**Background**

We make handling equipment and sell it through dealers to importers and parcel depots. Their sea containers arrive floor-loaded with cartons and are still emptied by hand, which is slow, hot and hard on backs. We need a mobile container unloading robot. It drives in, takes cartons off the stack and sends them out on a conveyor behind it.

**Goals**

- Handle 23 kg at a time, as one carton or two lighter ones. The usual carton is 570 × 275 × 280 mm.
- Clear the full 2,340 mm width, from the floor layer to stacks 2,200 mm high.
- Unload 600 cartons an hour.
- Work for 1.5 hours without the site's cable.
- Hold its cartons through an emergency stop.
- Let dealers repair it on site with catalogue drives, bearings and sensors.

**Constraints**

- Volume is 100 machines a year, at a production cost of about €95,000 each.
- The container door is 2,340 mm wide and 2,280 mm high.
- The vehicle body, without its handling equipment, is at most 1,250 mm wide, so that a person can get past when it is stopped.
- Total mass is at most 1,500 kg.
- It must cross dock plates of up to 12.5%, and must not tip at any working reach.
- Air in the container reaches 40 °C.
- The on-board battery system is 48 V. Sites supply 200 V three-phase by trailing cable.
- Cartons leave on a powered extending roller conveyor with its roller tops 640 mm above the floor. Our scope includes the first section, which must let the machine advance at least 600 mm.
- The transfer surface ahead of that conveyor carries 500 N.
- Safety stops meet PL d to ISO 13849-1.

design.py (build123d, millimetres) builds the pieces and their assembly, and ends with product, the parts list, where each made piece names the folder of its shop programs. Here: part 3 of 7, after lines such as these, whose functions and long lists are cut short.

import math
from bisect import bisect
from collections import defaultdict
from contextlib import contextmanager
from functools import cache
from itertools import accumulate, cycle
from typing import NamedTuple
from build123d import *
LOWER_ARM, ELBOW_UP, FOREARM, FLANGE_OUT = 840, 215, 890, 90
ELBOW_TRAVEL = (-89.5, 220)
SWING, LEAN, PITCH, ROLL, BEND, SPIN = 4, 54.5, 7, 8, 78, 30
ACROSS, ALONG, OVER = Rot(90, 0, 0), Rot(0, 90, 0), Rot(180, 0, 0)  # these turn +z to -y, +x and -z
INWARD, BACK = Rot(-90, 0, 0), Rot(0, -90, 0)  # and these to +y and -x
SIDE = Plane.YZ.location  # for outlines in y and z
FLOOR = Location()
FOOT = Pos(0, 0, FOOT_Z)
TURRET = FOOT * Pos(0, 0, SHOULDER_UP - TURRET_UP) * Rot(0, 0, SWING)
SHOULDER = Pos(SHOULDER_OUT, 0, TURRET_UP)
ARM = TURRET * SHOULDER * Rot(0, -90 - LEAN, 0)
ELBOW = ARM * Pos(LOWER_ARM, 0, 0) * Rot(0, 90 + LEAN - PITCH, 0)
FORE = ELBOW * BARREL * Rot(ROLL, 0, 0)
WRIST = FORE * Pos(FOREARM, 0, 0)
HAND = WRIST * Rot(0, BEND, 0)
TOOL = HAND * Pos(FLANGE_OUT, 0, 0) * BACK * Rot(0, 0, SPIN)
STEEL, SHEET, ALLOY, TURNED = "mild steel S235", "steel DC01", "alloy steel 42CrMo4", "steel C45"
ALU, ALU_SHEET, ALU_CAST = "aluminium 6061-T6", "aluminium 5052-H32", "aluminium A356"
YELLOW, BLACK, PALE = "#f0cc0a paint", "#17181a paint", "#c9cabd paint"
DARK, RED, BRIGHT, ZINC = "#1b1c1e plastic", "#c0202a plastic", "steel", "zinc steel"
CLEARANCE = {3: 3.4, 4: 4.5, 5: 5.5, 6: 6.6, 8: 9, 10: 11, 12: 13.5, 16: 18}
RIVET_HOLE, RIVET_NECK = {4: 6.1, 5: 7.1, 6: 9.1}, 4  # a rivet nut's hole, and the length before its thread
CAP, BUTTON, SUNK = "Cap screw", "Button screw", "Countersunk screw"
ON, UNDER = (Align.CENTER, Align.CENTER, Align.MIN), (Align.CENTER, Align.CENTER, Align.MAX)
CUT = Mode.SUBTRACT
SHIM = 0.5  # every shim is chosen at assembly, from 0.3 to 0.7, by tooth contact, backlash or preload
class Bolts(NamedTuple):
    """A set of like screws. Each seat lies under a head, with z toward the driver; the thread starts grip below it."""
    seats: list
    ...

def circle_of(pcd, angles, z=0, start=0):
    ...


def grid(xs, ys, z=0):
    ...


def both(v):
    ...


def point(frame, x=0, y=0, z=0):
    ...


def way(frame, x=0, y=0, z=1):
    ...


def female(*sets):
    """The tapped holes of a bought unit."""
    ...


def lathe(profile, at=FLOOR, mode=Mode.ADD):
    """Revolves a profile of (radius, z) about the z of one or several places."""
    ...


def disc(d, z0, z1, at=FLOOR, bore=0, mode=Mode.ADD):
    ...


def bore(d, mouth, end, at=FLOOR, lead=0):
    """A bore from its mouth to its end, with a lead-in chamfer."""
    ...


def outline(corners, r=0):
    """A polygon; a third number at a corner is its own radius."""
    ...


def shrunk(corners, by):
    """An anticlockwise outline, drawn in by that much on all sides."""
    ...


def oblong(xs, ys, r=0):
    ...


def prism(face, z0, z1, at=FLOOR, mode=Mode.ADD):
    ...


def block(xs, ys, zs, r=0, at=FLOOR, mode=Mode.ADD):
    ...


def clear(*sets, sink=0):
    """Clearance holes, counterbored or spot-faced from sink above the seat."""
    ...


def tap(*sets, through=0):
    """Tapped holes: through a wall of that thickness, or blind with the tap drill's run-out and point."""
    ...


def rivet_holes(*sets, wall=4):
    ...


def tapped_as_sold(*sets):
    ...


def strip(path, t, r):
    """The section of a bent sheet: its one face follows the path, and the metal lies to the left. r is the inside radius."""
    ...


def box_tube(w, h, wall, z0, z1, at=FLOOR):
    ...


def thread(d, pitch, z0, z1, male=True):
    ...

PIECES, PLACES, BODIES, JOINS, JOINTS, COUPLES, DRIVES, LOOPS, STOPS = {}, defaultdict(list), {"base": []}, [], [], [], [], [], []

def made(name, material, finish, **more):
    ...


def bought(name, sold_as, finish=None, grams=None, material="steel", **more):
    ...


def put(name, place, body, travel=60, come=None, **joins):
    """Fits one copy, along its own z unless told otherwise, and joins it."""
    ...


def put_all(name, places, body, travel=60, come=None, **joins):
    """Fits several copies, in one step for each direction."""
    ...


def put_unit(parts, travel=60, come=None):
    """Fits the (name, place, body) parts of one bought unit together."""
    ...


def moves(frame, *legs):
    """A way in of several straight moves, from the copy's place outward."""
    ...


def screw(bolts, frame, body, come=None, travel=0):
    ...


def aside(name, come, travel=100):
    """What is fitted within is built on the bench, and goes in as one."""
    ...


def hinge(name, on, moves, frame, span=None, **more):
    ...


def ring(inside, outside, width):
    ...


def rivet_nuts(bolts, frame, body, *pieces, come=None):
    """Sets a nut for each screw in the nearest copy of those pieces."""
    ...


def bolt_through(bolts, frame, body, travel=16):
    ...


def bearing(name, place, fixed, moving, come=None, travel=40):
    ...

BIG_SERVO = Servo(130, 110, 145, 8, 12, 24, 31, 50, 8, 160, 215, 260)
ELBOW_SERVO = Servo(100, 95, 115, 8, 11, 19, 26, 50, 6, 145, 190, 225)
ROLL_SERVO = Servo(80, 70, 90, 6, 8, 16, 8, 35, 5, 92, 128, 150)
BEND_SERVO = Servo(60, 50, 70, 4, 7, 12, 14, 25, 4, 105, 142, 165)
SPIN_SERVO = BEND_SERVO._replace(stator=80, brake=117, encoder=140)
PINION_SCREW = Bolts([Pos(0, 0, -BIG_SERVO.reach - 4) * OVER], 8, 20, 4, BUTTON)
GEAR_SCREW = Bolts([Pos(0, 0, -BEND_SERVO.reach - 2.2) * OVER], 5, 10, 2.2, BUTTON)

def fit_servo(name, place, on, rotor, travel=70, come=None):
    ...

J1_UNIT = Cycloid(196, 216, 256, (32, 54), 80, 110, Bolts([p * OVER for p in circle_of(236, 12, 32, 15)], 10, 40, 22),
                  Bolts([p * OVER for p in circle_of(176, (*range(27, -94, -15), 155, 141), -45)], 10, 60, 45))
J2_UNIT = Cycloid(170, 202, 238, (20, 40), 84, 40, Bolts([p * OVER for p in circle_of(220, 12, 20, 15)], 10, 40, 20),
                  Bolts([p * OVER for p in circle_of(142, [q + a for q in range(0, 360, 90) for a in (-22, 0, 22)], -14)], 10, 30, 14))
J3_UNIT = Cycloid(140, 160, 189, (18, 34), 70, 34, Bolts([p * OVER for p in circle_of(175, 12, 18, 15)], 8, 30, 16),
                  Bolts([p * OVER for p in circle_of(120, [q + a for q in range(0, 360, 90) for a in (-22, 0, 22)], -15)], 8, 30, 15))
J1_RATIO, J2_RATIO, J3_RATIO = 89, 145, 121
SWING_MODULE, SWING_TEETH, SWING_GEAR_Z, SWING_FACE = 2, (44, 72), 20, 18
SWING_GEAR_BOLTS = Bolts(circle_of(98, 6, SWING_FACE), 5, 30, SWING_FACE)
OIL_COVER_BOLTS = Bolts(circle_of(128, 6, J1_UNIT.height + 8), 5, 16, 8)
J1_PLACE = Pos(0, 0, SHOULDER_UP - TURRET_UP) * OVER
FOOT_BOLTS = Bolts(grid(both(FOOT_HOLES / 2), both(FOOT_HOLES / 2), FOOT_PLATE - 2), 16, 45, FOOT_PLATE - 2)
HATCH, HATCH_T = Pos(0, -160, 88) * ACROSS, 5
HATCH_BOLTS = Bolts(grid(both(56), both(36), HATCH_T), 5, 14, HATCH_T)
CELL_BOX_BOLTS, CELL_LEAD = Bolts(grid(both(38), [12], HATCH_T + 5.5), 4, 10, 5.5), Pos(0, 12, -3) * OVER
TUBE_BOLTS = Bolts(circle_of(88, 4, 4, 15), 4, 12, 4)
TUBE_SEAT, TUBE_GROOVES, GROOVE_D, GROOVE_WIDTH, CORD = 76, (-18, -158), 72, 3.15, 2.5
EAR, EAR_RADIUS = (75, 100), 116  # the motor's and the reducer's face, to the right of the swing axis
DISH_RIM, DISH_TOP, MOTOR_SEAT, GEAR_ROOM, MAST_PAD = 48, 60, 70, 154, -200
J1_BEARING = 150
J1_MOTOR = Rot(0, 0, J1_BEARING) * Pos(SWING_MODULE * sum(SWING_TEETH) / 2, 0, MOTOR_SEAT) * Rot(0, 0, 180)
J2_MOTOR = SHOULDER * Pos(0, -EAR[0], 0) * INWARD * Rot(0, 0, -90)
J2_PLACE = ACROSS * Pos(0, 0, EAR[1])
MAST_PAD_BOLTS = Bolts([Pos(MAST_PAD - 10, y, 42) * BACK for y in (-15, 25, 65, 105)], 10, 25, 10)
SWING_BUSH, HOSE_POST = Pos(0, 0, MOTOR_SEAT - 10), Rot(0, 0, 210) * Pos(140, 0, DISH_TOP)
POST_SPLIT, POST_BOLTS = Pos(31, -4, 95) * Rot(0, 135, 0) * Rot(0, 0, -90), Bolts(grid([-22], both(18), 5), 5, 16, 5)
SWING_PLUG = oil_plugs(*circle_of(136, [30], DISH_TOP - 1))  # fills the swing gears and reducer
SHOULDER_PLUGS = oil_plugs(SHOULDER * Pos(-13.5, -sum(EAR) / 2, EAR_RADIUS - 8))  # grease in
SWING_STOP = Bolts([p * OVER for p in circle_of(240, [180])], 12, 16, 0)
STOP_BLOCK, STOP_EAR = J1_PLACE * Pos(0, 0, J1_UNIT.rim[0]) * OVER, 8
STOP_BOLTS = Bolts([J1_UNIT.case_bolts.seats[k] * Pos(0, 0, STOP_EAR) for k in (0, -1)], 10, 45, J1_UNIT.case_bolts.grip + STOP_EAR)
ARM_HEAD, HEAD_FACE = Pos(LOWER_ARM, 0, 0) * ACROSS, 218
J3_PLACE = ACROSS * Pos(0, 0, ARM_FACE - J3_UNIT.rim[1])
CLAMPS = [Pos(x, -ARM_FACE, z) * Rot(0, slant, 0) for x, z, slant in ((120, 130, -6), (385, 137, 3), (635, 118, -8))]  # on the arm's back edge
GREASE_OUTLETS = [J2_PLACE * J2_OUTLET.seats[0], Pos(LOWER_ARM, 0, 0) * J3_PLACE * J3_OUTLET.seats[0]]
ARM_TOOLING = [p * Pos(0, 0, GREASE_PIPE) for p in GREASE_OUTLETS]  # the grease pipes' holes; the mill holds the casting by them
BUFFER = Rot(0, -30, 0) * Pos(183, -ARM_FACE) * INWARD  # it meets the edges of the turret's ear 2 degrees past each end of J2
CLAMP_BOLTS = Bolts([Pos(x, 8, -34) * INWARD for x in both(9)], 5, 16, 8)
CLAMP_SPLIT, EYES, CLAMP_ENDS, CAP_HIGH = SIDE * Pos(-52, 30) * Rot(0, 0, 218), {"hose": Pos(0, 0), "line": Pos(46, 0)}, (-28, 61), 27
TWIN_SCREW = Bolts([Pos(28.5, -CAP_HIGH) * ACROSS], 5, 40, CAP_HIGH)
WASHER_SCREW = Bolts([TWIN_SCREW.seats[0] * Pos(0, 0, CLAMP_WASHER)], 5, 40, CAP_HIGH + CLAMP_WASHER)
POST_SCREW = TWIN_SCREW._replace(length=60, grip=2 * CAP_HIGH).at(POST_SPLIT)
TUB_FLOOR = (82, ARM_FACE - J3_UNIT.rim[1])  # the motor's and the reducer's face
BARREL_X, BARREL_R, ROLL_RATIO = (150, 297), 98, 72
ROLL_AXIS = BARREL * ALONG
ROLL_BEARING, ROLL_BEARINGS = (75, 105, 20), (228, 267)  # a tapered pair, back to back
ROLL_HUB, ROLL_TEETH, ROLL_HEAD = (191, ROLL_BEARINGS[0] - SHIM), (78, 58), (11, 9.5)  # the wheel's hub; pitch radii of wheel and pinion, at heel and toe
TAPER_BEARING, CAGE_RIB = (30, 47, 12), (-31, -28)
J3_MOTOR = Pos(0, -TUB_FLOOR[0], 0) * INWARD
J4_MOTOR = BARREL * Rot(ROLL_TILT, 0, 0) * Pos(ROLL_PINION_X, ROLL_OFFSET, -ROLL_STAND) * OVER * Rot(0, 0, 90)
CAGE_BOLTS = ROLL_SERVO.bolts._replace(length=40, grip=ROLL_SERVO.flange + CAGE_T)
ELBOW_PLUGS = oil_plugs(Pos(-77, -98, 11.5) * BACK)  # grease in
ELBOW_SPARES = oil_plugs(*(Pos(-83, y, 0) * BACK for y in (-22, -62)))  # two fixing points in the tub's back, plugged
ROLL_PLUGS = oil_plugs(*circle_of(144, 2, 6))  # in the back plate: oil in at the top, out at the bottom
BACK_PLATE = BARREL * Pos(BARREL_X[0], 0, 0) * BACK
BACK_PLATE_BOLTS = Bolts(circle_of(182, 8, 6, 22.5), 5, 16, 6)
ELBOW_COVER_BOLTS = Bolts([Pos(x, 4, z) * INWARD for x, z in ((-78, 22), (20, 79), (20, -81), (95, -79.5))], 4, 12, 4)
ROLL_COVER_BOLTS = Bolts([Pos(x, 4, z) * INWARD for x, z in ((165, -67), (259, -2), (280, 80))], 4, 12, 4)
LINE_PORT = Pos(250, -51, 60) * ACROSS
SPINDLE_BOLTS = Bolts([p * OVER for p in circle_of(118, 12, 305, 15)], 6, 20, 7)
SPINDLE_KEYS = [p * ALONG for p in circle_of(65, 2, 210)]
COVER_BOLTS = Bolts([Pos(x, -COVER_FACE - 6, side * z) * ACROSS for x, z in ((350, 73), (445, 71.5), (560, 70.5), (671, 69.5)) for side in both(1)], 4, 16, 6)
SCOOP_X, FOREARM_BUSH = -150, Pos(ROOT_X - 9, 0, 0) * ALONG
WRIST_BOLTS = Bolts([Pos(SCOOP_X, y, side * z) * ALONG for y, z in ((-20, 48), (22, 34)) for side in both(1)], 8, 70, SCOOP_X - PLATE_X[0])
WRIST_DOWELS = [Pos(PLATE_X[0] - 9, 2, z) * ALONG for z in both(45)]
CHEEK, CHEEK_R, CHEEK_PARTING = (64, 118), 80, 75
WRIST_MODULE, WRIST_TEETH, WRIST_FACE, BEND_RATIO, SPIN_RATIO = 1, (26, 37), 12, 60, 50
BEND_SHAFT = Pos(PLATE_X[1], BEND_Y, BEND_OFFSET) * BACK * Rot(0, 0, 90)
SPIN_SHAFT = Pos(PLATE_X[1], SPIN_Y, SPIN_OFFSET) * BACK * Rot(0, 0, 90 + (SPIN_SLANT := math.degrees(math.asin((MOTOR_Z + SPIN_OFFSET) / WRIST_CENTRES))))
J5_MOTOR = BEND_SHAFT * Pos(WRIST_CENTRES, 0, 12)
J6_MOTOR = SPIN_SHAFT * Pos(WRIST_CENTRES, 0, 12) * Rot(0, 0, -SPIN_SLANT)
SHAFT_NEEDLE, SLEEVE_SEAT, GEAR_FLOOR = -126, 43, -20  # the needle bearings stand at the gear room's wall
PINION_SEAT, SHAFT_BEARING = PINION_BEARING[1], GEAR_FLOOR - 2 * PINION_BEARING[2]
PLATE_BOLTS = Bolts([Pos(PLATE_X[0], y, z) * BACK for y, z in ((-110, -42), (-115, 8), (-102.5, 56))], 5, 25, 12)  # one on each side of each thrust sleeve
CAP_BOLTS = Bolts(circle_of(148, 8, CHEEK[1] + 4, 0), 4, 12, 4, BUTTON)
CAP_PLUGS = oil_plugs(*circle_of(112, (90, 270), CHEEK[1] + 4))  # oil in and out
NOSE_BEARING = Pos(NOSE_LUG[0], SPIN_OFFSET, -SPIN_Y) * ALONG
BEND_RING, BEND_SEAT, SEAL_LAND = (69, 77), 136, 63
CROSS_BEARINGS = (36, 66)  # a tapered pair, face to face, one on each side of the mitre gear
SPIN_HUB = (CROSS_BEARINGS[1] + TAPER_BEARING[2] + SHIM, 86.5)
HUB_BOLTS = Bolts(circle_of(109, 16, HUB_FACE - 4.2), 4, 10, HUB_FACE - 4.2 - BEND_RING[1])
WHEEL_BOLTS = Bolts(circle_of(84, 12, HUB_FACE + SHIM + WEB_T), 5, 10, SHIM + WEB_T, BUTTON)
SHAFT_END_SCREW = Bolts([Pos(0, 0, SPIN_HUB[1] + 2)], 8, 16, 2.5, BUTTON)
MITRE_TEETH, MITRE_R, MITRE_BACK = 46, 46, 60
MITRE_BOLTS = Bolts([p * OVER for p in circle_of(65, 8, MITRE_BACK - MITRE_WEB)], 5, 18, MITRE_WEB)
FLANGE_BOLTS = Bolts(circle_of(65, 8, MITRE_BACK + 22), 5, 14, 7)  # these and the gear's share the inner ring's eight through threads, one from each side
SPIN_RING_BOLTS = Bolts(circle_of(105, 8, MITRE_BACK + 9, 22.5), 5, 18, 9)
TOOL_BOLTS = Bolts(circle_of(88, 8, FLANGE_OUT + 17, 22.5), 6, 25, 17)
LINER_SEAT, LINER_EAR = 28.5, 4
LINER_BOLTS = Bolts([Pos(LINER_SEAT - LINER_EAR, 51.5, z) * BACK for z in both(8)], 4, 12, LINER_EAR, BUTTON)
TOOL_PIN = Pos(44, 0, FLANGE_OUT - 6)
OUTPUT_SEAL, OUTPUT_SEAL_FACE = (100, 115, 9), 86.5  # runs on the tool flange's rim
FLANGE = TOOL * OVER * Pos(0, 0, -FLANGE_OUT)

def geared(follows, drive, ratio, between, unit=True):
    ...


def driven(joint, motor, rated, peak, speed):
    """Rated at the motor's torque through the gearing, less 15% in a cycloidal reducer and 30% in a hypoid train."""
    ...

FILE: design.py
def fit_swing():
    put("Foot", FOOT, "base", 300)
    screw(FOOT_BOLTS, FOOT, "base")
    put("Foot plate", FOOT * HATCH, "base", 20)
    screw(HATCH_BOLTS, FOOT * HATCH, "base")
    put("Encoder battery", FOOT * HATCH, "base", 20)
    screw(CELL_BOX_BOLTS, FOOT * HATCH, "base")
    meshed = TURRET * Rot(0, 0, J1_BEARING + 180 / SWING_TEETH[1])
    with aside("swing reducer", way(FLOOR), 90):
        _, carrier, shaft = put_unit([("Swing reducer case", FOOT * J1_PLACE, "base"), ("Swing reducer carrier", TURRET * OVER, "turret"), ("Swing reducer input", meshed * OVER, "J1 input")])
        put("Swing oil cover", TURRET * OVER, "turret", 20)
        screw(OIL_COVER_BOLTS, TURRET * OVER, "turret")
    screw(J1_UNIT.case_bolts._replace(seats=J1_UNIT.case_bolts.seats[1:-1]), FOOT * J1_PLACE, "base")
    put("Swing stop block", FOOT * STOP_BLOCK, "base")
    screw(STOP_BOLTS, FOOT * J1_PLACE, "base")
    gear = put("Swing gear", meshed * Pos(0, 0, SWING_GEAR_Z), "J1 input")
    screw(SWING_GEAR_BOLTS, meshed * Pos(0, 0, SWING_GEAR_Z), "J1 input")
    with aside("turret", way(TURRET)):
        put("Turret", TURRET, "turret")
        screw(SWING_STOP, TURRET, "turret")
        put_all("Oil plug", SWING_PLUG.at(TURRET).seats + SHOULDER_PLUGS.at(TURRET).seats, "turret", 20)
    screw(J1_UNIT.carrier_bolts, TURRET * OVER, "turret")
    with aside("guide tube", way(TURRET), 190):
        put("Swing guide tube", TURRET * Pos(0, 0, MOTOR_SEAT), "turret")
        put_all("Guide tube seal", [TURRET * Pos(0, 0, MOTOR_SEAT + z) for z in TUBE_GROOVES], "turret", come={"in_place": "opened"})  # stretched over the tube
    screw(TUBE_BOLTS, TURRET * Pos(0, 0, MOTOR_SEAT), "turret")
    put("Swing bush", TURRET * SWING_BUSH, "turret", press="Swing guide tube-1")
    put("Hose post", TURRET * HOSE_POST, "turret")
    screw(POST_BOLTS, TURRET * HOSE_POST, "turret")
    put("Clamp cap", TURRET * HOSE_POST * POST_SPLIT, "turret", 40, way(TURRET * HOSE_POST * POST_SPLIT * ACROSS))
    seat = TURRET * J1_MOTOR
    with aside("swing motor", way(seat)):
        motor = fit_servo("Main", seat, "turret", "J1 rotor")
        pinion = put("Swing pinion", seat * Pos(0, 0, -BIG_SERVO.reach - 1), "J1 rotor", 30, way(seat, z=-1))
        put("Pinion washer", seat * Pos(0, 0, -BIG_SERVO.reach - 1) * OVER, "J1 rotor")
        screw(PINION_SCREW, seat, "J1 rotor")
    screw(BIG_SERVO.bolts, seat, "turret")
    hinge("J1 input", "turret", "J1 input", TURRET)
    geared("J1 input", "J1", -J1_RATIO, [shaft, carrier])
    geared("J1 rotor", "J1 input", -SWING_TEETH[1] / SWING_TEETH[0], [pinion, gear], False)
    driven("J1", motor, 1200, 3000, 180)

def fit_lower_arm():
    head, right, left = ARM * Pos(LOWER_ARM, 0, 0), way(ARM * ACROSS), way(ARM * INWARD)
    with aside("lower arm", right):
        arm = put("Lower arm", ARM, "lower arm")
        j2 = put_unit([("Shoulder reducer case", ARM * J2_PLACE, "lower arm"), ("Shoulder reducer carrier", TURRET * SHOULDER * J2_PLACE, "turret"),
                       ("Shoulder reducer input", TURRET * J2_MOTOR * OVER * Pos(0, 0, EAR[1] - EAR[0]), "J2 rotor")], 70, left)
        j3 = put_unit([("Elbow reducer case", head * J3_PLACE, "lower arm"), ("Elbow reducer carrier", ELBOW * J3_PLACE, "elbow"),
                       ("Elbow reducer input", ELBOW * J3_MOTOR * OVER * Pos(0, 0, TUB_FLOOR[1] - TUB_FLOOR[0]), "J3 rotor")], 70, left)
        put_all("Grease pipe", [ARM * p for p in GREASE_OUTLETS], "lower arm")  # these also clock the cases
        screw(J2_UNIT.case_bolts, ARM * J2_PLACE, "lower arm")
        screw(J3_UNIT.case_bolts, head * J3_PLACE, "lower arm")
        put("Core cap", ARM * ARM_HEAD * Pos(0, 0, HEAD_FACE - 1), "lower arm", 20, press=arm)
        put_all("Oil plug", [ARM * p for p in ARM_TOOLING], "lower arm", 20)
        put_all("Hose clamp", [ARM * c for c in CLAMPS], "lower arm", 60, way(ARM))
        screw(CLAMP_BOLTS.at(*CLAMPS), ARM, "lower arm")
        put("Stop buffer", ARM * BUFFER, "lower arm", 80)
    screw(J2_UNIT.carrier_bolts, TURRET * SHOULDER * J2_PLACE, "turret")
    motor = fit_servo("Main", TURRET * J2_MOTOR, "turret", "J2 rotor")
    screw(BIG_SERVO.bolts, TURRET * J2_MOTOR, "turret")
    geared("J2 rotor", "J2", J2_RATIO, [j2[2], j2[0]])
    driven("J2", motor, 1600, 4000, 180)
    put("Elbow housing", ELBOW, "elbow", 40, left)
    screw(J3_UNIT.carrier_bolts, ELBOW * J3_PLACE, "elbow")
    put_all("Oil plug", ELBOW_PLUGS.at(ELBOW).seats + ELBOW_SPARES.at(ELBOW).seats, "elbow", 20)
    motor = fit_servo("Elbow", ELBOW * J3_MOTOR, "elbow", "J3 rotor", 150)
    screw(ELBOW_SERVO.bolts, ELBOW * J3_MOTOR, "elbow")
    geared("J3 rotor", "J3", -J3_RATIO, [j3[2], j3[1]])
    driven("J3", motor, 650, 1900, 200)


def fit_forearm():
    axis, spindle_axis, rear = ELBOW * ROLL_AXIS, FORE * ALONG, way(FORE * BACK)
    bearing("Roll bearing", axis * Pos(0, 0, ROLL_BEARINGS[0]), "elbow", "forearm", rear, 110)
    put("Roll spacer", axis * Pos(0, 0, ROLL_BEARINGS[0] + ROLL_BEARING[2]), "forearm")
    bearing("Roll bearing", axis * Pos(0, 0, ROLL_BEARINGS[1] + ROLL_BEARING[2]) * OVER, "elbow", "forearm", way(axis), 110)
    put("Roll front seal", axis * Pos(0, 0, BARREL_X[1]) * OVER, "elbow", 30, way(axis), press="Elbow housing-1")
    with aside("forearm", way(axis), 180):
        put("Forearm bush", FORE * FOREARM_BUSH, "forearm", 40, rear, press=put("Forearm", FORE, "forearm"))
        spindle = put("Roll spindle", spindle_axis, "forearm", 30, rear)
        screw(SPINDLE_BOLTS, spindle_axis, "forearm")
    JOINS.extend([f"Roll bearing inner-{k}", spindle, "press"] for k in (1, 2))
    put("Shim 75", spindle_axis * Pos(0, 0, ROLL_HUB[1]), "forearm", 110, rear)
    for seat, out in zip(SPINDLE_KEYS, (6, -6)):
        put("Spindle key", spindle_axis * seat, "forearm", come=moves(spindle_axis, (out, 0, 0), (0, 0, -100)))
    wheel = put("Roll wheel", spindle_axis, "forearm", 110, rear)
    put("Spindle nut", spindle_axis * Pos(0, 0, ROLL_HUB[0]) * OVER, "forearm", 80)
    with aside("back plate", rear, 40):
        plate = put("Back plate", ELBOW * BACK_PLATE, "elbow")
        put("Roll rear seal", ELBOW * BACK_PLATE * Pos(0, 0, 5) * OVER, "elbow", 20, press=plate)
        put_all("Oil plug", ROLL_PLUGS.at(ELBOW * BACK_PLATE).seats, "elbow", 20)
    screw(BACK_PLATE_BOLTS, ELBOW * BACK_PLATE, "elbow")
    put("Line bush", ELBOW * LINE_PORT, "elbow", 30, press="Elbow housing-1")
    seat = ELBOW * J4_MOTOR
    low, high, inward = CAGE_RIB[0] - TAPER_BEARING[2], CAGE_RIB[1] + TAPER_BEARING[2], way(seat, z=-1)
    with aside("pinion cage", way(seat), 75):
        put("Pinion cage", seat, "elbow")
        with aside("roll pinion", inward, 50):
            pinion = put("Roll pinion", seat, "J4 rotor")
            put("Shim 30", seat * Pos(0, 0, low - SHIM), "J4 rotor")
            bearing("Taper bearing", seat * Pos(0, 0, low), "elbow", "J4 rotor")
            put("Cage spacer", seat * Pos(0, 0, CAGE_RIB[0]), "J4 rotor")
        bearing("Taper bearing", seat * Pos(0, 0, high) * OVER, "elbow", "J4 rotor", way(seat))
        put("Cage nut", seat * Pos(0, 0, high), "J4 rotor")
    motor = fit_servo("Roll", seat, "elbow", "J4 rotor", 45)
    screw(CAGE_BOLTS, seat, "elbow", travel=230)
    geared("J4 rotor", "J4", ROLL_RATIO, [pinion, wheel])
    driven("J4", motor, 120, 330, 350)


def fit_wrist():
    axis, hub, nose = WRIST * ACROSS, HAND * ACROSS, HAND * ALONG
    left = way(axis, z=-1)
    cross = hub * Rot(0, 0, SPIN - 270 + 180 / MITRE_TEETH)
    with aside("wrist", way(FORE * ALONG), 40):
        housing = put("Wrist housing", WRIST, "forearm")
        put("Bend seal", axis * Pos(0, 0, CHEEK[0] + 0.5), "forearm", 60, press=housing)
        bearing("Bend bearing", axis * Pos(0, 0, BEND_RING[0]), "forearm", "wrist", travel=60)
        with aside("wrist body", left, 140):
            casing = put("Wrist body", HAND, "wrist")
            put("Flange seal", nose * Pos(0, 0, 29.5), "wrist", 50, press=casing)
            with aside("spin bearing", way(nose), 60):
                put_unit([("Spin bearing outer", nose, "wrist"), ("Spin bearing inner", FLANGE, "flange")])
                crown = put("Mitre gear", FLANGE, "flange", 20, way(nose, z=-1))
                screw(MITRE_BOLTS, FLANGE, "flange")
            screw(SPIN_RING_BOLTS, nose, "wrist")
            with aside("tool flange", way(nose), 60):
                put("Tool flange", FLANGE, "flange")
                put("Tool pin", FLANGE * TOOL_PIN, "flange", 20, press="Tool flange-1")
            screw(FLANGE_BOLTS, FLANGE, "flange")
            carrier = put("Seal carrier", nose, "wrist", 40, press="Spin bearing outer-1")
            put("Output seal", nose * Pos(0, 0, OUTPUT_SEAL_FACE) * OVER, "wrist", 20, way(nose), press=carrier)
            put("Seal sleeve", hub * Pos(0, 0, SEAL_LAND), "wrist", 30)
            put("Shim 47", hub * Pos(0, 0, CROSS_BEARINGS[0] - SHIM), "wrist")
        with aside("cross shaft", way(axis), 90):
            shaft = put("Cross shaft", cross, "cross shaft")
            mitre = put("Mitre gear", cross, "cross shaft", 30, left)
            screw(MITRE_BOLTS, cross, "cross shaft")
            for seat in (Pos(0, 0, CROSS_BEARINGS[0] + TAPER_BEARING[2]) * OVER, Pos(0, 0, CROSS_BEARINGS[1])):
                JOINS.append([bearing("Taper bearing", hub * seat, "wrist", "cross shaft")[1], shaft, "press"])
        put("Shim 47", hub * Pos(0, 0, SPIN_HUB[0] - SHIM), "wrist")
        put("Bend hub", hub, "wrist")
        screw(HUB_BOLTS, hub, "wrist")
        put("Shim 30", cross * Pos(0, 0, SPIN_HUB[0] - SHIM), "cross shaft")
        spin_wheel = put("Spin wheel", cross, "cross shaft")
        put("End washer", cross * Pos(0, 0, SPIN_HUB[1]), "cross shaft")
        screw(SHAFT_END_SCREW, cross, "cross shaft")
        put("Bend shim", hub, "wrist")
        bend_wheel = put("Bend wheel", hub, "wrist")
        screw(WHEEL_BOLTS, hub, "wrist")
        with aside("wrist cap", way(axis), 60):
            put("Nose bush", axis * NOSE_BEARING, "forearm", 90, way(FORE * BACK), press=put("Wrist cap", axis, "forearm"))
            put_all("Oil plug", CAP_PLUGS.at(axis).seats, "forearm", 20)
        trains = {}
        for name, joint, shaft in (("Bend", "J5", WRIST * BEND_SHAFT), ("Spin", "J6", WRIST * SPIN_SHAFT)):
            turned = shaft * Rot(0, 0, 180)
            put("Needle bush", shaft * Pos(0, 0, SHAFT_NEEDLE), "forearm", 140, press=housing)
            with aside(f"{joint} pinion", way(shaft), 210):
                pinion = put(f"{name} pinion", turned, f"{joint} pinion")
                put("Shim 17", shaft * Pos(0, 0, SHAFT_BEARING - SHIM), f"{joint} pinion")
                for seat in (Pos(0, 0, SHAFT_BEARING), Pos(0, 0, GEAR_FLOOR) * OVER):
                    bearing("Pinion bearing", shaft * seat, "forearm", f"{joint} pinion", way(shaft), 50)
                put("Pinion nut", shaft * Pos(0, 0, GEAR_FLOOR), f"{joint} pinion")
                put("Thrust sleeve", shaft, "forearm", press=housing)
                trains[joint] = pinion, put("Wrist shaft gear", turned * Pos(0, 0, -14), f"{joint} pinion", press=pinion)
            hinge(f"{joint} pinion", "forearm", f"{joint} pinion", shaft)
        screw(CAP_BOLTS, axis, "forearm")  # the spin pinion's nose has clocked the cap
        put_all("Wrist dowel", [WRIST * d for d in WRIST_DOWELS], "forearm", 20, way(FORE * BACK), press=housing)
        put("Wrist motor plate", WRIST, "forearm", 40, way(FORE * BACK))
        screw(PLATE_BOLTS, WRIST, "forearm")
    screw(WRIST_BOLTS, WRIST, "forearm", come=moves(FORE, (73, 0, 0), (0, 120, 0)))
    for name, joint, seat, rated, speed in (("Bend", "J5", WRIST * J5_MOTOR, 125, 350), ("Spin", "J6", WRIST * J6_MOTOR, 65, 400)):
        meshed = seat * Rot(0, 0, SPIN_SLANT * (joint == "J6"))
        with aside(f"{joint} motor", moves(FORE, (-35, 0, 0), (0, -120, 0))):
            motor = put_unit([(f"{name} motor {p}", *((meshed, f"{joint} rotor") if p == "rotor" else (seat, "forearm"))) for p in ("stator", "rotor", "brake", "encoder")])
            gear = put("Wrist motor gear", meshed * Pos(0, 0, -BEND_SERVO.collar - WRIST_FACE), f"{joint} rotor", 20, way(seat, z=-1))
            put("Gear washer", meshed * Pos(0, 0, -BEND_SERVO.collar - WRIST_FACE) * OVER, f"{joint} rotor", 20)
            screw(GEAR_SCREW, meshed, f"{joint} rotor")
        screw(BEND_SERVO.bolts, seat, "forearm", come=moves(FORE, (-185, 0, 0), (0, -120, 0)))
        hinge(f"{joint} rotor", "forearm", f"{joint} rotor", seat)
        trains[joint] += (gear,)
        driven(joint, motor, rated, 2.5 * rated, speed)
    DRIVES[-1]["with"] = "J5"
    put("Flange liner", HAND, "wrist", 100, way(TOOL))
    screw(LINER_BOLTS, HAND, "wrist")
    hinge("cross shaft", "wrist", "cross shaft", hub)
    geared("J5 pinion", "J5", BEND_RATIO, [trains["J5"][0], bend_wheel])
    geared("cross shaft", "J6", -1, [mitre, crown], False)
    geared("J6 pinion", "cross shaft", SPIN_RATIO, [trains["J6"][0], spin_wheel])  # it also turns 50 times J5's angle, which the controller adds
    for joint, (_, wheel, gear) in trains.items():
        geared(f"{joint} rotor", f"{joint} pinion", -WRIST_TEETH[1] / WRIST_TEETH[0], [gear, wheel], False)


def fit_arm():
    """The joint faces and through threads of the gear rooms are closed with anaerobic sealant"""
    # ranges are counted from the pose as drawn; the controller's safe position check also keeps arm, gripper and load off the deck, mast and forearm
    hinge("J1", "base", "turret", TURRET, [-170 - SWING, 170 - SWING])
    hinge("J2", "turret", "lower arm", ARM * INWARD, [LEAN - 100, LEAN + 160])
    hinge("J3", "lower arm", "elbow", ELBOW * ACROSS, [LEAN - PITCH + v for v in ELBOW_TRAVEL])
    hinge("J4", "elbow", "forearm", FORE * ALONG, [-200 - ROLL, 200 - ROLL])
    hinge("J5", "forearm", "wrist", WRIST * INWARD, [-140 - BEND, 140 - BEND])  # the controller's tool check ends a move before the gripper meets the forearm: from 95 either way, as J6 stands
    hinge("J6", "wrist", "flange", HAND * ALONG, [SPIN - 270, SPIN + 270])
    fit_swing()
    fit_lower_arm()
    fit_forearm()
    fit_wrist()


def close_clamps():
    post, splits = TURRET * HOSE_POST, [ARM * c * CLAMP_SPLIT for c in CLAMPS]
    for split, on in ((post * POST_SPLIT, "turret"), *((s, "lower arm") for s in splits)):
        put("Clamp cap", split * OVER, on, 40, way(split * ACROSS))
    screw(POST_SCREW, post, "turret")
    screw(TWIN_SCREW.at(*splits[:-1]), FLOOR, "lower arm")
    put("Clamp washer", splits[-1] * TWIN_SCREW.seats[0], "lower arm", 20)
    screw(WASHER_SCREW, splits[-1], "lower arm")


def fit_arm_covers():
    put("Forearm cover", FORE, "forearm", 100, way(FORE * ACROSS))
    screw(COVER_BOLTS, FORE, "forearm")
    for name, bolts in (("Elbow motor cover", ELBOW_COVER_BOLTS), ("Roll motor cover", ROLL_COVER_BOLTS)):
        put(name, ELBOW, "elbow", 190, way(ELBOW * INWARD))
        screw(bolts, ELBOW, "elbow")


# ================================================================ gripper: z toward the wrist, from the flange's face
GRIP_X, GRIP_HALF, GRIP_DEEP, HOOD_T, ADAPTER_T = (-85, 405), 230, 250, 3, 6
GRIP_LEAN, GRIP_WAIST, GRIP_SKIRT, SHOULDER_R = 6, -228, -272, 19  # the cheeks lean in from the waist; the cartons draw up against the skirt
GRIP_TOP_HALF = GRIP_HALF + (GRIP_WAIST + ADAPTER_T) * math.tan(math.radians(GRIP_LEAN))
SHELL_T, SHELL_GAP, SHELL_BACK, NOSE_X = 2.5, 2, -35, 425
BROW, BROW_HALF, BROW_RAKE = (76, 22), 85, 70  # the top of the cover's front, in the middle and at the cheeks, and how far ahead its foot lies
NOSE_WINDOW = ((225, 310), both(170), 16)
ADAPTER = [(GRIP_X[0] + 2, -110, 8), (-10, -110, 8), (56, -55, 8), (56, 55, 8), (-10, 110, 8), (GRIP_X[0] + 2, 110, 8)]
MANIFOLD_T, MANIFOLD_HALF, CHANNEL_DEEP = 14, 112, 6
MANIFOLDS = [Pos(0, y, -GRIP_DEEP) for y in both(GRIP_HALF - HOOD_T - MANIFOLD_HALF)]
CUP_ROWS, CUP_HEIGHT = (-72, 0, 72), 36
CUPS = grid([-25 + 52 * k for k in range(8)], CUP_ROWS)
BEAM, BEAM_HALF, BEAM_X = 30, 186, (GRIP_X[0] + 15, GRIP_X[1] - 18)
POST_Y = [side * y for side in both(1) for y in (125, 170)]
HOOD_UNDER, LID_TOP, WASHER_T = -ADAPTER_T - HOOD_T, MANIFOLD_T + 3, 1.6
YOKE_T, BEAM_WALL = 8, 2
YOKE_UNDER = HOOD_UNDER - YOKE_T
YOKE_BOLTS = Bolts(grid([-46], POST_Y, -ADAPTER_T), 5, 12, HOOD_T, BUTTON)
POST_Z = (MANIFOLD_T + BEAM_WALL - GRIP_DEEP, YOKE_UNDER - BEAM_WALL)
POST_TOP_BOLTS = Bolts(grid(BEAM_X[:1], POST_Y, -ADAPTER_T), 6, 25, HOOD_T + YOKE_T + BEAM_WALL)
POST_FOOT_BOLTS = Bolts([p * OVER for p in grid(BEAM_X[:1], POST_Y, -GRIP_DEEP - WASHER_T)], 6, 30, WASHER_T + MANIFOLD_T + BEAM_WALL)
FRONT_BEAM_BOLTS = Bolts([p * OVER for p in grid(BEAM_X[1:], POST_Y, -GRIP_DEEP - WASHER_T)], 6, 25, WASHER_T + MANIFOLD_T + BEAM_WALL)
CHEEK_BOLTS = Bolts([Pos(x, side * GRIP_HALF, 7 - GRIP_DEEP) * turn for x in (10, 170, 330) for side, turn in ((-1, ACROSS), (1, INWARD))], 5, 16, HOOD_T, BUTTON)
LID_BOLTS = Bolts(grid((-38, 92, 222, 352), both(102), LID_TOP), 4, 12, 3, BUTTON)
VALVE_TOP, VALVE_BORE = 42, 20
VALVE_PORT, VALVE_INLET, VALVE_TAP = Pos(10, 0, LID_TOP), Pos(6, 0, VALVE_TOP), Pos(-17, 0, VALVE_TOP)
# shut cups hold the vacuum whether a carton is there or not, so two eyes in each zone look for it between the rows of cups
EYE_SPOTS, EYE_LEAD, EYE_WINDOW = [Pos(79, -36, LID_TOP), Pos(235, 36, LID_TOP) * Rot(0, 0, 180)], Pos(17, 0, 15) * ALONG, 14
EYE_BOLTS = Bolts(grid(both(23), [0], 5), 4, 16, 8)
VALVE_BOLTS = Bolts(grid([-26], both(30), 5), 4, 16, 8).at(VALVE_PORT)
NOSE_TOP = MANIFOLD_T + BEAM + SHELL_T - GRIP_DEEP
NOSE_BOLTS = Bolts(grid(BEAM_X[1:], both(90), NOSE_TOP), 4, 12, SHELL_T, BUTTON)
NOSE_TOP_BOLTS = Bolts(grid([-16], both(160), SHELL_T - ADAPTER_T), 4, 12, SHELL_T + HOOD_T, BUTTON)
SPINE = Pos(BEAM_X[0] + BEAM / 2, 0, sum(POST_Z) / 2) * ALONG  # x points down
SPINE_BOLTS = Bolts(grid(both((POST_Z[1] - POST_Z[0] - BEAM) / 2 + BEAM_WALL), both(25), 2), 4, 12, 2, BUTTON)
SWITCHES = [Pos(x, 0, 0) * OVER for x in both(34)]
SWITCH_BOLTS = Bolts([p * OVER for p in grid(both(20), [0], -2)], 4, 10, 2, BUTTON)
VALVE_BOARD_SIZE, STANDOFF = (84, 60), 10
VALVE_SOCKETS = {"J1": (-29, 0, "+24V_IN DROP_1 DROP_2 GND VACUUM_1 VACUUM_2 CARTON_1 CARTON_2 CARTON_3 CARTON_4"), "J2": (32, 0, "+24V VALVE_1 +24V VALVE_2"),
                 "J3": (-16, -21, "+24V VACUUM_1 GND GND +24V VACUUM_2 GND GND"), "J4": (17, -21, " ".join(f"+24V CARTON_{k} GND" for k in range(1, 5)))}
# seven hoses run up the arm, and finer ones through the wrist, since one wide hose wouldn't bear the twist of J4 or the bend of J5; they lose about 8 kPa at a seepage of 10 l/min a cup
ARM_HOSES, ARM_HOSE, WRIST_HOSE = 7, (12, 9), (9, 7)
VACUUM_HOSE, HOSE_PITCH, HOSE_MOUTH = (15, 12), 18, Pos(0, 26, 14) * INWARD
HOSE_ELBOWS = [m * VALVE_PORT * VALVE_INLET * Rot(0, 0, turn) for m, turn in zip(MANIFOLDS, (180, 0))]  # they face outward, so that each hose bends once
# a rotary union takes J6's turning, so that the bundle in the wrist only bends; the flange's liner stands still and holds its stem
UNION = "vacuum rotary union, 30 bore, seven 9 ports in its stem and four 15 in its case, with 10-way 2 A slip ring"
UNION_D, UNION_Z, STEM_D, STEM_TOP = 80, (-80, -24), 56, -18
UNION_PORTS = [Rot(0, 0, turn) * Pos(0, 44, UNION_Z[0] + 12) * INWARD for turn in (180, 0)]
UNION_INLETS, UNION_LEAD = circle_of(30, ARM_HOSES), Pos(26, 0, UNION_Z[0]) * OVER
LINER_D, LINER_LIP, DOG_WIDE, DOG_LONG, DOG_ROOT = (46, 49.2), 54, 10, 5, 21
UNION_BOLTS = Bolts([p * OVER for p in grid(both(14), both(58), UNION_Z[1] - 3)], 5, 16, YOKE_UNDER - UNION_Z[1] + 3)
CARTON = (570, 275, 280)
CARTONS = [Pos(125, 42 + y, -GRIP_DEEP - CUP_HEIGHT) for y in both(CARTON[1] / 2 + 2)]


def board_bolts(size):
    return Bolts(grid(both(size[0] / 2 - 5), both(size[1] / 2 - 5), 1.6), 3, 6, 1.6)


@made("Adapter plate", ALU, "aluminium")
def make_adapter_plate():
    with BuildPart() as part:
        prism(outline(ADAPTER), -ADAPTER_T, 0)
        bore(54, 0, -ADAPTER_T)
        bore(6, 6, 12, TOOL.inverse() * FLANGE * TOOL_PIN)
        clear(TOOL_BOLTS.at(FLANGE).seen_from(TOOL))
    return part.part


def yoke_front():
    return [(0, -BEAM_HALF), (56, -70), (56, 70), (0, BEAM_HALF)]


def hood_form(inset):
    lean = math.radians(GRIP_LEAN)
    half = [(GRIP_HALF - inset, GRIP_SKIRT + 2), (GRIP_HALF - inset, GRIP_WAIST - inset * math.tan(lean / 2)), (GRIP_TOP_HALF - inset * math.tan(math.pi / 4 - lean / 2), -ADAPTER_T - inset)]
    with BuildPart() as form:
        prism(outline(half + [(-y, z) for y, z in half[::-1]]), *GRIP_X, SIDE)
        for level, radius in ((2, SHOULDER_R), (1, 2 * HOOD_T)):
            fillet(form.edges().filter_by(Axis.X).group_by(Axis.Z)[level], radius - inset)
    return form.part


@made("Gripper hood", ALU_SHEET, BLACK)
def make_gripper_hood():
    x0, x1 = GRIP_X
    cheeks = [Pos(0, side * GRIP_HALF, GRIP_WAIST) * Rot(side * GRIP_LEAN, 0, 0) * ACROSS for side in both(1)]
    with BuildPart() as part:
        for wall, mode in ((0, Mode.ADD), (HOOD_T, CUT)):
            add(hood_form(wall), mode=mode)
        prism(outline([(0, 240), (0, 198, 10), (70, 14, 30), (x1 - 20, 14, 15), (x1 + 2, 4), (x1 + 2, 240)]), -15, 15, cheeks, CUT)
        prism(outline([(0, -200), *yoke_front(), (0, 200), (x1, 200), (x1, -200)]), -30, 0, mode=CUT)
        prism(outline([(x0, -GRIP_DEEP), (SHELL_BACK - 20, -GRIP_DEEP, 20), (SHELL_BACK + 10, GRIP_SKIRT), (x0, GRIP_SKIRT)]), -240, 240, ACROSS, CUT)
        bore(54, 0, HOOD_UNDER)
        clear(TOOL_BOLTS.at(FLANGE).seen_from(TOOL), POST_TOP_BOLTS, CHEEK_BOLTS, YOKE_BOLTS, NOSE_TOP_BOLTS)
    return part.part


@made("Gripper yoke", ALU, BLACK)
def make_gripper_yoke():
    """Lies under the hood, and leads the load from its cheeks and the posts to the flange"""
    with BuildPart() as part:
        prism(outline([*yoke_front(), (GRIP_X[0], BEAM_HALF), (GRIP_X[0], -BEAM_HALF)], 4), YOKE_UNDER, HOOD_UNDER)
        bore(54, 0, YOKE_UNDER)
        clear(TOOL_BOLTS.at(FLANGE).seen_from(TOOL), POST_TOP_BOLTS)
        tap(YOKE_BOLTS, NOSE_TOP_BOLTS, UNION_BOLTS, through=YOKE_T)
    return part.part


@bought("Rotary union case", UNION, BLACK, 620, "aluminium")
def make_rotary_union_case():
    low, top = UNION_Z
    ports = [port * p for port in UNION_PORTS for p in grid(both(HOSE_PITCH / 2), [0])]
    with BuildPart() as part:
        disc(UNION_D, low, top)
        block(both(21), both(65), (top - 3, top), 5)
        block(both(21), both(7), (top, YOKE_UNDER), 5, grid([0], both(58)))
        block(both(HOSE_PITCH / 2 + 9.5), both(10.5), (-14, 0), 8, UNION_PORTS)
        bore(STEM_D + 0.06, top, low + 4)
        bore(STEM_D + 14, top - 6, top - 34)
        bore(VACUUM_HOSE[1] + 1, 0, -30, ports)
        block(both(7), both(0.5), (-3, 0), at=ports)  # the hoses' stops
        clear(UNION_BOLTS)
    return part.part


@bought("Rotary union stem", UNION, "aluminium", 160, "aluminium")
def make_rotary_union_stem():
    top = UNION_Z[1]
    with BuildPart() as part:
        disc(STEM_D, top - 40, STEM_TOP)
        disc(STEM_D + 13.9, top - 33.95, top - 6.05)
        bore(43, top - 40, STEM_TOP - 16)
        bore(WRIST_HOSE[1], STEM_TOP, STEM_TOP - 16, UNION_INLETS)
        block(both(DOG_WIDE / 2), (DOG_ROOT - 1, STEM_D), (STEM_TOP - DOG_LONG, STEM_TOP), at=circle_of(0, 2), mode=CUT)
    return part.part


@made("Flange liner", "PA12", DARK)
def make_flange_liner():
    """Stands still in the flange's bore: the bundle bends over its mouth, and its two dogs hold the rotary union's stem"""
    (inner, outer), top, end = (d / 2 for d in LINER_D), LINER_SEAT - LINER_EAR, FLANGE_OUT - STEM_TOP
    half, tip = DOG_WIDE / 2, end + DOG_LONG - 0.5  # snug, so that the dogs don't knock when J6 reverses
    with BuildPart() as part:
        disc(LINER_D[1], top, tip, ALONG)
        prism(outline([(half, end - 0.5), (outer + 1, end - 0.5), (outer + 1, tip), (half - 1, tip), (half, tip - 1)]), *both(outer + 1), [ALONG * p * ACROSS for p in circle_of(0, 2)], CUT)
        disc(LINER_LIP, top, LINER_SEAT, ALONG)
        prism(oblong((0, 58), both(14), 4), top, LINER_SEAT, SIDE)
        with BuildSketch():
            add(outline([(top, 0), (top, inner + 3), (top + 3, inner, 7), (end - 10, inner), (end - 2, DOG_ROOT), (tip, DOG_ROOT), (tip, 0)]))
        revolve(axis=Axis.X, mode=CUT)
        clear(LINER_BOLTS)
    return part.part


@cache
def gripper_form(inset, back=SHELL_BACK, low=GRIP_SKIRT):
    """The cover's outside, or what lies that far inside it."""
    lean, top, edge, wide = math.tan(math.radians(GRIP_LEAN)), SHELL_T - ADAPTER_T, SHOULDER_R + SHELL_T, GRIP_HALF + 30
    side = lambda z: GRIP_HALF + SHELL_GAP + SHELL_T - inset + (GRIP_WAIST - z) * lean
    profile = lambda x: shrunk([(-150, -350, 9), (NOSE_X + 8, -350, 9), (NOSE_X, NOSE_TOP, 26), (x + BROW_RAKE, NOSE_TOP, 30), (x, top, 26), (-150, top, 9)], inset)
    swept = BROW[0] + (BROW[1] - BROW[0]) * (wide - BROW_HALF) / (GRIP_TOP_HALF - BROW_HALF)
    with BuildPart() as form:
        loft([ACROSS * Pos(0, 0, y) * profile(x) for y, x in ((-wide, swept), (-BROW_HALF, BROW[0]), (BROW_HALF, BROW[0]), (wide, swept))], ruled=True)
        prism(outline([(-side(-360), -360), (side(-360), -360), (side(0), 0), (-side(0), 0)]), -160, 460, SIDE, Mode.INTERSECT)
        block((-120, 460), both(wide), (-320, 0), mode=Mode.INTERSECT)
        cheeks = form.faces().filter_by(lambda f: abs(f.normal_at().Y) > 0.99)
        fillet([e for f in cheeks for e in f.edges() if e.center().X > -119 and e.center().Z > -319], edge - inset)
        block((back, 460), both(wide), (low, 0), mode=Mode.INTERSECT)
    return form.part


@made("Gripper cover", "ABS", "#303236 plastic")
def make_gripper_cover():
    with BuildPart() as part:
        add(gripper_form(0))
        add(gripper_form(SHELL_T), mode=CUT)
        prism(shrunk(ADAPTER, -1), -12, 0, mode=CUT)
        prism(oblong(*NOSE_WINDOW), NOSE_TOP - 5, NOSE_TOP + 1, mode=CUT)
        clear(NOSE_BOLTS, NOSE_TOP_BOLTS)
    return part.part


@made("Gripper beam", "aluminium 6063-T6", BLACK)
def make_gripper_beam():
    """Posts and nuts pass one wall, and bear on the other."""
    with BuildPart() as part:
        box_tube(BEAM, BEAM, BEAM_WALL, *both(BEAM_HALF), ACROSS)
        bore(CLEARANCE[6], *both(BEAM / 2), grid([0], POST_Y))
        bore(17, 0, BEAM / 2, grid([0], POST_Y))
        bore(RIVET_HOLE[SPINE_BOLTS.d], 0, BEAM / 2, [Pos(0, y, 0) * ALONG for y in both(25)])
        bore(RIVET_HOLE[NOSE_BOLTS.d], 0, BEAM / 2, [Pos(0, s.position.Y) for s in NOSE_BOLTS.seats])
    return part.part


@made("Gripper post", ALU, "aluminium")
def make_gripper_post():
    length = POST_Z[1] - POST_Z[0]
    with BuildPart() as part:
        disc(16, 0, length)
        tap(Bolts([Pos(0, 0, length), OVER], 6, 13, 0))
    return part.part


@made("Manifold", "acetal (POM)", DARK)
def make_manifold():
    """One vacuum zone: three channels over the rows of cups, joined under the valve"""
    with BuildSketch() as channels:
        add([oblong((-38, 354), (y - 19, y + 19), 12) for y in CUP_ROWS])
        add(oblong((-6, 26), both(70)))
        fillet(channels.vertices().filter_by(lambda v: -7 < v.X < 27), 4)
    with BuildPart() as part:
        block((GRIP_X[0], GRIP_X[1] - 1), both(MANIFOLD_HALF), (0, MANIFOLD_T), 3)
        prism(channels.face(), MANIFOLD_T - CHANNEL_DEEP, MANIFOLD_T, mode=CUT)
        bore(10, 0, MANIFOLD_T, CUPS)
        bore(EYE_WINDOW, 0, -LID_TOP, EYE_SPOTS)
        for side in MANIFOLDS:
            clear(POST_FOOT_BOLTS.seen_from(side), FRONT_BEAM_BOLTS.seen_from(side))
            tap(CHEEK_BOLTS.seen_from(side))
        tap(LID_BOLTS, VALVE_BOLTS, EYE_BOLTS.at(*EYE_SPOTS))
    return part.part


def manifold_sheet(z0, z1):
    with BuildPart() as part:
        block((-50, 366), both(MANIFOLD_HALF - 1), (z0, z1), 4)
        bore(VALVE_BORE, 0, -5, VALVE_PORT)
        bore(EYE_WINDOW, 0, -5, EYE_SPOTS)
        clear(LID_BOLTS, VALVE_BOLTS, EYE_BOLTS.at(*EYE_SPOTS))
    return part.part

@made("Manifold gasket", "rubber NBR", "black rubber")
def make_manifold_gasket():
    return manifold_sheet(MANIFOLD_T, MANIFOLD_T + 1)


@made("Manifold lid", ALU_SHEET, BLACK)
def make_manifold_lid():
    return manifold_sheet(MANIFOLD_T + 1, LID_TOP)


@bought("Washer M6", "wide washer DIN 9021 6.4 x 18 x 1.6", ZINC, 3)
def make_washer_m6():
    return ring(6.4, 18, WASHER_T)


@bought("Suction cup", "bellows suction cup 50, nitrile, with M10 stem and self-closing flow valve", "#8d9088 plastic", 24, "rubber NBR", threads=thread(10, 1.5, 0, 8))
def make_suction_cup():
    """Where a cup is uncovered or lies over a gap, the inrush lifts the poppet on to its seat and shuts that cup off"""
    with BuildPart() as part:
        lathe([(2.5, 8), (5, 8), (5, 0), (9, 0), (9, -6), (22, -11), (14, -16), (23, -22), (14, -27), (25, 1 - CUP_HEIGHT), (25, -CUP_HEIGHT),
               (22.5, -CUP_HEIGHT), (10.5, -27), (19, -22), (10, -16), (17, -11), (6, -7.5), (3.5, -7.5), (3.5, -1), (1.5, 1), (2.5, 2)])
        lathe([(0, -7), (2.8, -7), (2.8, -3), (0, 0)])
        block(both(4), both(0.5), (-7.5, -6.5))
    return part.part


@bought("Zone valve", "3/2 vacuum solenoid valve 24 V 7 W, 20 bore, pressure balanced, normally open, M22x1.5 inlet, flange mounted with its seal", "#34363a plastic", 390, "aluminium",
        threads=[{"male": False, "d": 22, "pitch": 1.5, "from": point(VALVE_INLET), "to": point(VALVE_INLET, z=-11)}])
def make_zone_valve():
    with BuildPart() as part:
        block((-33, 24), both(37), (0, 5), 4)
        block((-21.5, 22), both(29), (5, VALVE_TOP), 3)
        block((22, 62), both(15), (8, 38), 4)
        bore(VALVE_BORE, 0, 30)
        bore(22, 0, -11, VALVE_INLET)
        bore(VALVE_BORE, 0, -24, VALVE_INLET)
        bore(4, 0, -14, VALVE_TAP)
        bore(3, -18, 0, Pos(0, 0, 28) * ALONG)
        clear(VALVE_BOLTS.seen_from(VALVE_PORT))
    return part.part


@bought("Hose elbow", "swivelling twin push-in elbow, M22x1.5 to two 15 hoses", DARK, 35, "PA6", threads=thread(22, 1.5, 0, -10))
def make_hose_elbow():
    ports = [HOSE_MOUTH * p for p in grid(both(HOSE_PITCH / 2), [0])]
    with BuildPart() as part:
        lathe([(0, -10), (11, -10), (11, 0), (14, 0), (14, 4), (0, 4)])
        block(both(HOSE_PITCH / 2 + 9.5), both(10.5), (-40, 0), 8, HOSE_MOUTH)
        block(both(HOSE_PITCH / 2 + 7), both(8), (-36, -15), 6, HOSE_MOUTH, CUT)
        bore(17, -10, 14)
        bore(VACUUM_HOSE[1] + 1, 0, -16, ports)
        block(both(7), both(0.5), (-3, 0), at=ports)  # the hoses' stops
    return part.part


@bought("Carton eye", "photoelectric sensor 24 V 0.5 W with background suppression, set to 65 mm", DARK, 25, "ABS")
def make_carton_eye():
    with BuildPart() as part:
        block(both(29), both(10), (0, 5), 4)
        block(both(EYE_LEAD.position.X), both(10), (5, 21), 2)
        bore(12, 0, 1)
        clear(EYE_BOLTS)
    return part.part


@bought("Vacuum switch", "digital vacuum switch 24 V, 0 to -100 kPa", "#e4e4de plastic", 55, "ABS", threads=female(SWITCH_BOLTS))
def make_vacuum_switch():
    with BuildPart() as part:
        block(both(31), both(16), (0, 28), 3)
        block(both(11), both(11), (26.5, 28), 2, grid(both(14), [0]), CUT)
        tapped_as_sold(SWITCH_BOLTS)
    return part.part


@made("Gripper spine", ALU_SHEET, BLACK)
def make_gripper_spine():
    with BuildPart() as part:
        block(both(102), both(36), (0, 2), 4)
        clear(SPINE_BOLTS, SWITCH_BOLTS.at(*SWITCHES))
        bore(4.2, -2, 2, board_bolts(VALVE_BOARD_SIZE).seats)
    return part.part


@bought("Standoff", f"STANDOFF M3x{STANDOFF}")
def make_standoff():
    return ring(3, 4.2, STANDOFF)


def bare_board(size):
    with BuildPart() as part:
        block(both(size[0] / 2), both(size[1] / 2), (0, 1.6))
        bore(3.2, 0, -1.6, board_bolts(size).seats)
    return part.part


@made("Valve board", "FR4", "green plastic")
def make_valve_board():
    return bare_board(VALVE_BOARD_SIZE)


@bought("Carton", "corrugated carton 570 x 275 x 280", "#b08d5c paint", 600, "card", prop=True)
def make_carton():
    with BuildPart() as part:
        Box(*CARTON, align=UNDER)
        block(both(CARTON[0] / 2 - 4), both(CARTON[1] / 2 - 4), (4 - CARTON[2], -4), mode=CUT)
        block(both(CARTON[0] / 2 - 4), both(1), (-CARTON[2], -20), mode=CUT)
    return part.part


def fit_board(name, size, plate, frame, body):
    put_all("Standoff", [frame * s * Pos(0, 0, -1.6) for s in board_bolts(size).seats], body, 15, way(frame, z=-1), press=plate)
    put(name, frame * Pos(0, 0, STANDOFF), body, 20)
    screw(board_bolts(size), frame * Pos(0, 0, STANDOFF), body)


def fit_gripper():
    down, over_nose = way(TOOL, z=-1), moves(TOOL, (170, 0, 0), (0, 0, 80), (400, 0, 0))
    washers = lambda bolts: put_all("Washer M6", [TOOL * s * Pos(0, 0, -WASHER_T) for s in bolts.seats], "flange")
    spine_top, spine_foot = (SPINE_BOLTS._replace(seats=SPINE_BOLTS.seats[k:k + 2]) for k in (0, 2))
    put("Adapter plate", TOOL, "flange", 40, down)
    with aside("gripper frame", down, 40):
        put("Gripper hood", TOOL, "flange")
        put("Gripper yoke", TOOL, "flange", 260, down)
        screw(YOKE_BOLTS, TOOL, "flange")
        put("Gripper beam", TOOL * Pos(BEAM_X[0], 0, YOKE_UNDER - BEAM / 2) * OVER, "flange", 260, down)
        put_all("Gripper post", [TOOL * p for p in grid(BEAM_X[:1], POST_Y, POST_Z[0])], "flange", 260, down)
        screw(POST_TOP_BOLTS, TOOL, "flange")
    screw(TOOL_BOLTS, FLANGE, "flange")
    rivet_nuts(spine_top, TOOL * SPINE, "flange", "Gripper beam", come=moves(TOOL, (570, 0, 0)))
    with aside("gripper spine", way(TOOL * SPINE), 570):
        spine = put("Gripper spine", TOOL * SPINE, "flange")
        put_all("Vacuum switch", [TOOL * SPINE * s for s in SWITCHES], "flange")
        screw(SWITCH_BOLTS.at(*SWITCHES), TOOL * SPINE, "flange")
        fit_board("Valve board", VALVE_BOARD_SIZE, spine, TOOL * SPINE, "flange")
    screw(spine_top, TOOL * SPINE, "flange", travel=570)
    put_unit([("Rotary union case", TOOL, "flange"), ("Rotary union stem", TOOL * Rot(0, 0, -SPIN), "wrist")], come=moves(TOOL, (0, 0, -6), (480, 0, 0)))
    screw(UNION_BOLTS, TOOL, "flange")
    with aside("suction plate", down, 120):
        put_all("Manifold", [TOOL * m for m in MANIFOLDS], "flange")
        put_all("Gripper beam", [TOOL * Pos(x, 0, POST_Z[0] - BEAM_WALL + BEAM / 2) for x in BEAM_X], "flange")
        rivet_nuts(spine_foot, TOOL * SPINE, "flange", "Gripper beam")
        rivet_nuts(NOSE_BOLTS, TOOL, "flange", "Gripper beam")
        washers(FRONT_BEAM_BOLTS)
        bolt_through(FRONT_BEAM_BOLTS, TOOL, "flange", 40)
        for name in ("Manifold gasket", "Manifold lid"):
            put_all(name, [TOOL * m for m in MANIFOLDS], "flange")
        screw(LID_BOLTS.at(*MANIFOLDS), TOOL, "flange")
        put_all("Zone valve", [TOOL * m * VALVE_PORT for m in MANIFOLDS], "flange")
        screw(VALVE_BOLTS.at(*MANIFOLDS), TOOL, "flange")
        put_all("Hose elbow", [TOOL * p for p in HOSE_ELBOWS], "flange", 20)
        put_all("Carton eye", [TOOL * m * spot for m in MANIFOLDS for spot in EYE_SPOTS], "flange")
        screw(EYE_BOLTS.at(*EYE_SPOTS).at(*MANIFOLDS), TOOL, "flange")
        put_all("Suction cup", [TOOL * m * c for m in MANIFOLDS for c in CUPS], "flange", 20, down)
    washers(POST_FOOT_BOLTS)
    screw(POST_FOOT_BOLTS, TOOL, "flange")
    screw(CHEEK_BOLTS, TOOL, "flange")
    screw(spine_foot, TOOL * SPINE, "flange", over_nose)


def close_gripper():
    put("Gripper cover", TOOL, "flange", 420, way(TOOL * ALONG))
    screw(NOSE_BOLTS, TOOL, "flange")
    screw(NOSE_TOP_BOLTS, TOOL, "flange")
    put_all("Carton", [TOOL * c for c in CARTONS], "flange", 30, way(TOOL, z=-1))


# ================================================================ mast, on the turret
MAST_SECTION, MAST_Z, MAST_X, MAST_Y = (90, 60, 4), (120, 1155), -180, 215
MAST = Pos(MAST_X + MAST_SECTION[0] / 2, MAST_Y, 0)
MAST_SIDE = MAST_Y + MAST_SECTION[1] / 2
MAST_BOLTS = Bolts([Pos(MAST_PAD - 10, MAST_Y + y, z) * BACK for y in both(18) for z in (145, 215)], 8, 130, 10 + MAST_X - MAST_PAD + MAST_SECTION[0])
CAMERAS = [Pos(MAST_X, MAST_Y, z) * BACK for z in (1106, 1018)]
CAMERA_BOLTS = Bolts(grid(both(35), [0], 4), 4, 12, 4, BUTTON)
SHELF_T, SHELF_TILT, SHELF_EDGE = 6, 15, 106  # the shelf dips toward the gripper
SHELF_BOLTS = Bolts([Pos(MAST_X + x, MAST_SIDE + SHELF_T, z) * INWARD for x in (14, 76) for z in (270, 320)], 6, 75, MAST_SECTION[1] + SHELF_T)
SHELF = Pos(30, 0, 345) * Rot(0, SHELF_TILT, 0)
SENSOR = SHELF * Pos(0, 172, 0)
CAMERA_SOCKET, SENSOR_SOCKET = Pos(0, 0, -10) * OVER, Pos(-54, -15, 22) * BACK
SENSOR_BOLTS = Bolts(grid(both(63), both(34), 4), 5, 18, 4 + SHELF_T)


def far_ends(bolts):
    return [s * Pos(0, 0, -bolts.grip) * OVER for s in bolts.seats]


def crush_sleeve(d, tube):
    """Passes one wall of the mast and bears on the other"""
    with BuildPart() as part:
        disc(d + 4, MAST_SECTION[2] - tube, 0, bore=d + 0.4)
    return part.part


@bought("Mast sleeve", "spacer sleeve 8.4 x 12 x 86", ZINC, 39)
def make_mast_sleeve():
    return crush_sleeve(MAST_BOLTS.d, MAST_SECTION[0])


@bought("Shelf sleeve", "spacer sleeve 6.4 x 10 x 56", ZINC, 20)
def make_shelf_sleeve():
    return crush_sleeve(SHELF_BOLTS.d, MAST_SECTION[1])


@made("Mast bracket", STEEL, BLACK)
def make_mast_bracket():
    with BuildPart() as part:
        prism(outline([(-32, 24), (125, 24), (305, 118), (305, 136), (262, 146), (255, 236), (140, 236), (70, 110), (-32, 62)], 8), MAST_PAD - 10, MAST_PAD, SIDE)
        clear(MAST_PAD_BOLTS, MAST_BOLTS)
    return part.part


@made("Mast packer", ALU, BLACK)
def make_mast_packer():
    with BuildPart() as part:
        block((MAST_PAD, MAST_X), (MAST_SIDE - MAST_SECTION[1], MAST_SIDE), (MAST_Z[0], 235))
        clear(MAST_BOLTS)
    return part.part


@made("Mast", "aluminium 6063-T6", BLACK)
def make_mast():
    with BuildPart() as part:
        box_tube(*MAST_SECTION, *MAST_Z)
        bore(25, 0, -6, [MAST.inverse() * c for c in CAMERAS])
        for bolts in (MAST_BOLTS, SHELF_BOLTS):
            clear(bolts.seen_from(MAST))
            bore(bolts.d + 4.5, 0, -6, far_ends(bolts.seen_from(MAST)))
        rivet_holes(CAMERA_BOLTS.at(*CAMERAS).seen_from(MAST))
    return part.part


@bought("Mast cap", "ribbed tube insert 90 x 60", DARK, 35, "HDPE")
def make_mast_cap():
    w, h, wall = MAST_SECTION
    with BuildPart() as part:
        block(both(w / 2), both(h / 2), (0, 5), wall + 1)
        box_tube(w - 2 * wall, h - 2 * wall, 2, -10, 0)
    return part.part


@bought("Camera", "3D depth camera, PoE 6 W, IP65", "#3b3760 paint", 190, "aluminium")
def make_camera():
    with BuildPart() as part:
        block(both(41), both(24), (0, 4), 6)
        block(both(29), both(23), (4, 26), 8)
        disc(24, -10, 0)
        bore(16, 26, 24, grid(both(15), [0]), 1)
        clear(CAMERA_BOLTS)
    return part.part


@made("Sensor shelf", STEEL, BLACK)
def make_sensor_shelf():
    """A channel: its far flange runs back to the mast, and its near one is an apron that clears the shoulder motor's plugs."""
    far = MAST_SIDE + SHELF_T
    with BuildPart() as part:
        prism(strip([(far, -70), (far, 0), (SHELF_EDGE, 0), (SHELF_EDGE, -42)], SHELF_T, SHELF_T), -75, 200, SHELF * SIDE)
        prism(outline([(-206, -52, 8), (-182, -146, 8), (-110, -130, 20), (130, -70), (-75, -20)]), -far, -MAST_SIDE, SHELF * ACROSS)
        block((22, 100), (-50, -23), (-SHELF_EDGE - SHELF_T, -SHELF_EDGE), 10, SHELF * ACROSS, CUT)
        clear(SHELF_BOLTS, SENSOR_BOLTS.at(SENSOR))
    return part.part


@bought("Sensor head", "3D lidar and camera head, PoE 12 W, IP67", "#4a4e50 paint", 1800, "aluminium")
def make_sensor_head():
    eye, camera = Pos(-8, -42, 46) * ACROSS, Pos(22, 0, 50) * Rot(0, 48, 0)
    with BuildPart() as part:
        prism(outline([(-54, 0, 0), (34, 0, 0), (34, 78), (10, 100), (-66, 94), (-54, 44)], 6), -42, 42, ACROSS)
        block(both(70), both(43), (0, 4), 6)
        block(both(35), both(35), (0, 18), 8, eye)
        lathe([(0, 18), (28, 18), (28, 24), (23, 24), (21, 34), (13, 42), (0, 45)], eye)
        bore(7, 18, 14, [eye * p for p in grid(both(27), both(27))])
        block((-35, -32), both(1.5), (4, 18), at=[eye * p for p in grid([0], range(-16, 17, 8))], mode=CUT)
        block(both(33), both(36), (0, 36), 8, camera)
        block(both(36), both(39), (36, 42), 8, camera)
        bore(18, 42, 40, [camera * p for p in grid([0], both(20))], 1)
        disc(9, 0, 3, [Pos(x, -42, 89) * ACROSS for x in (-36, -4)])
        block((-56, 4), both(2), (90, 102), at=grid([0], range(-30, 31, 12)), mode=CUT)
        clear(SENSOR_BOLTS)
    return part.part
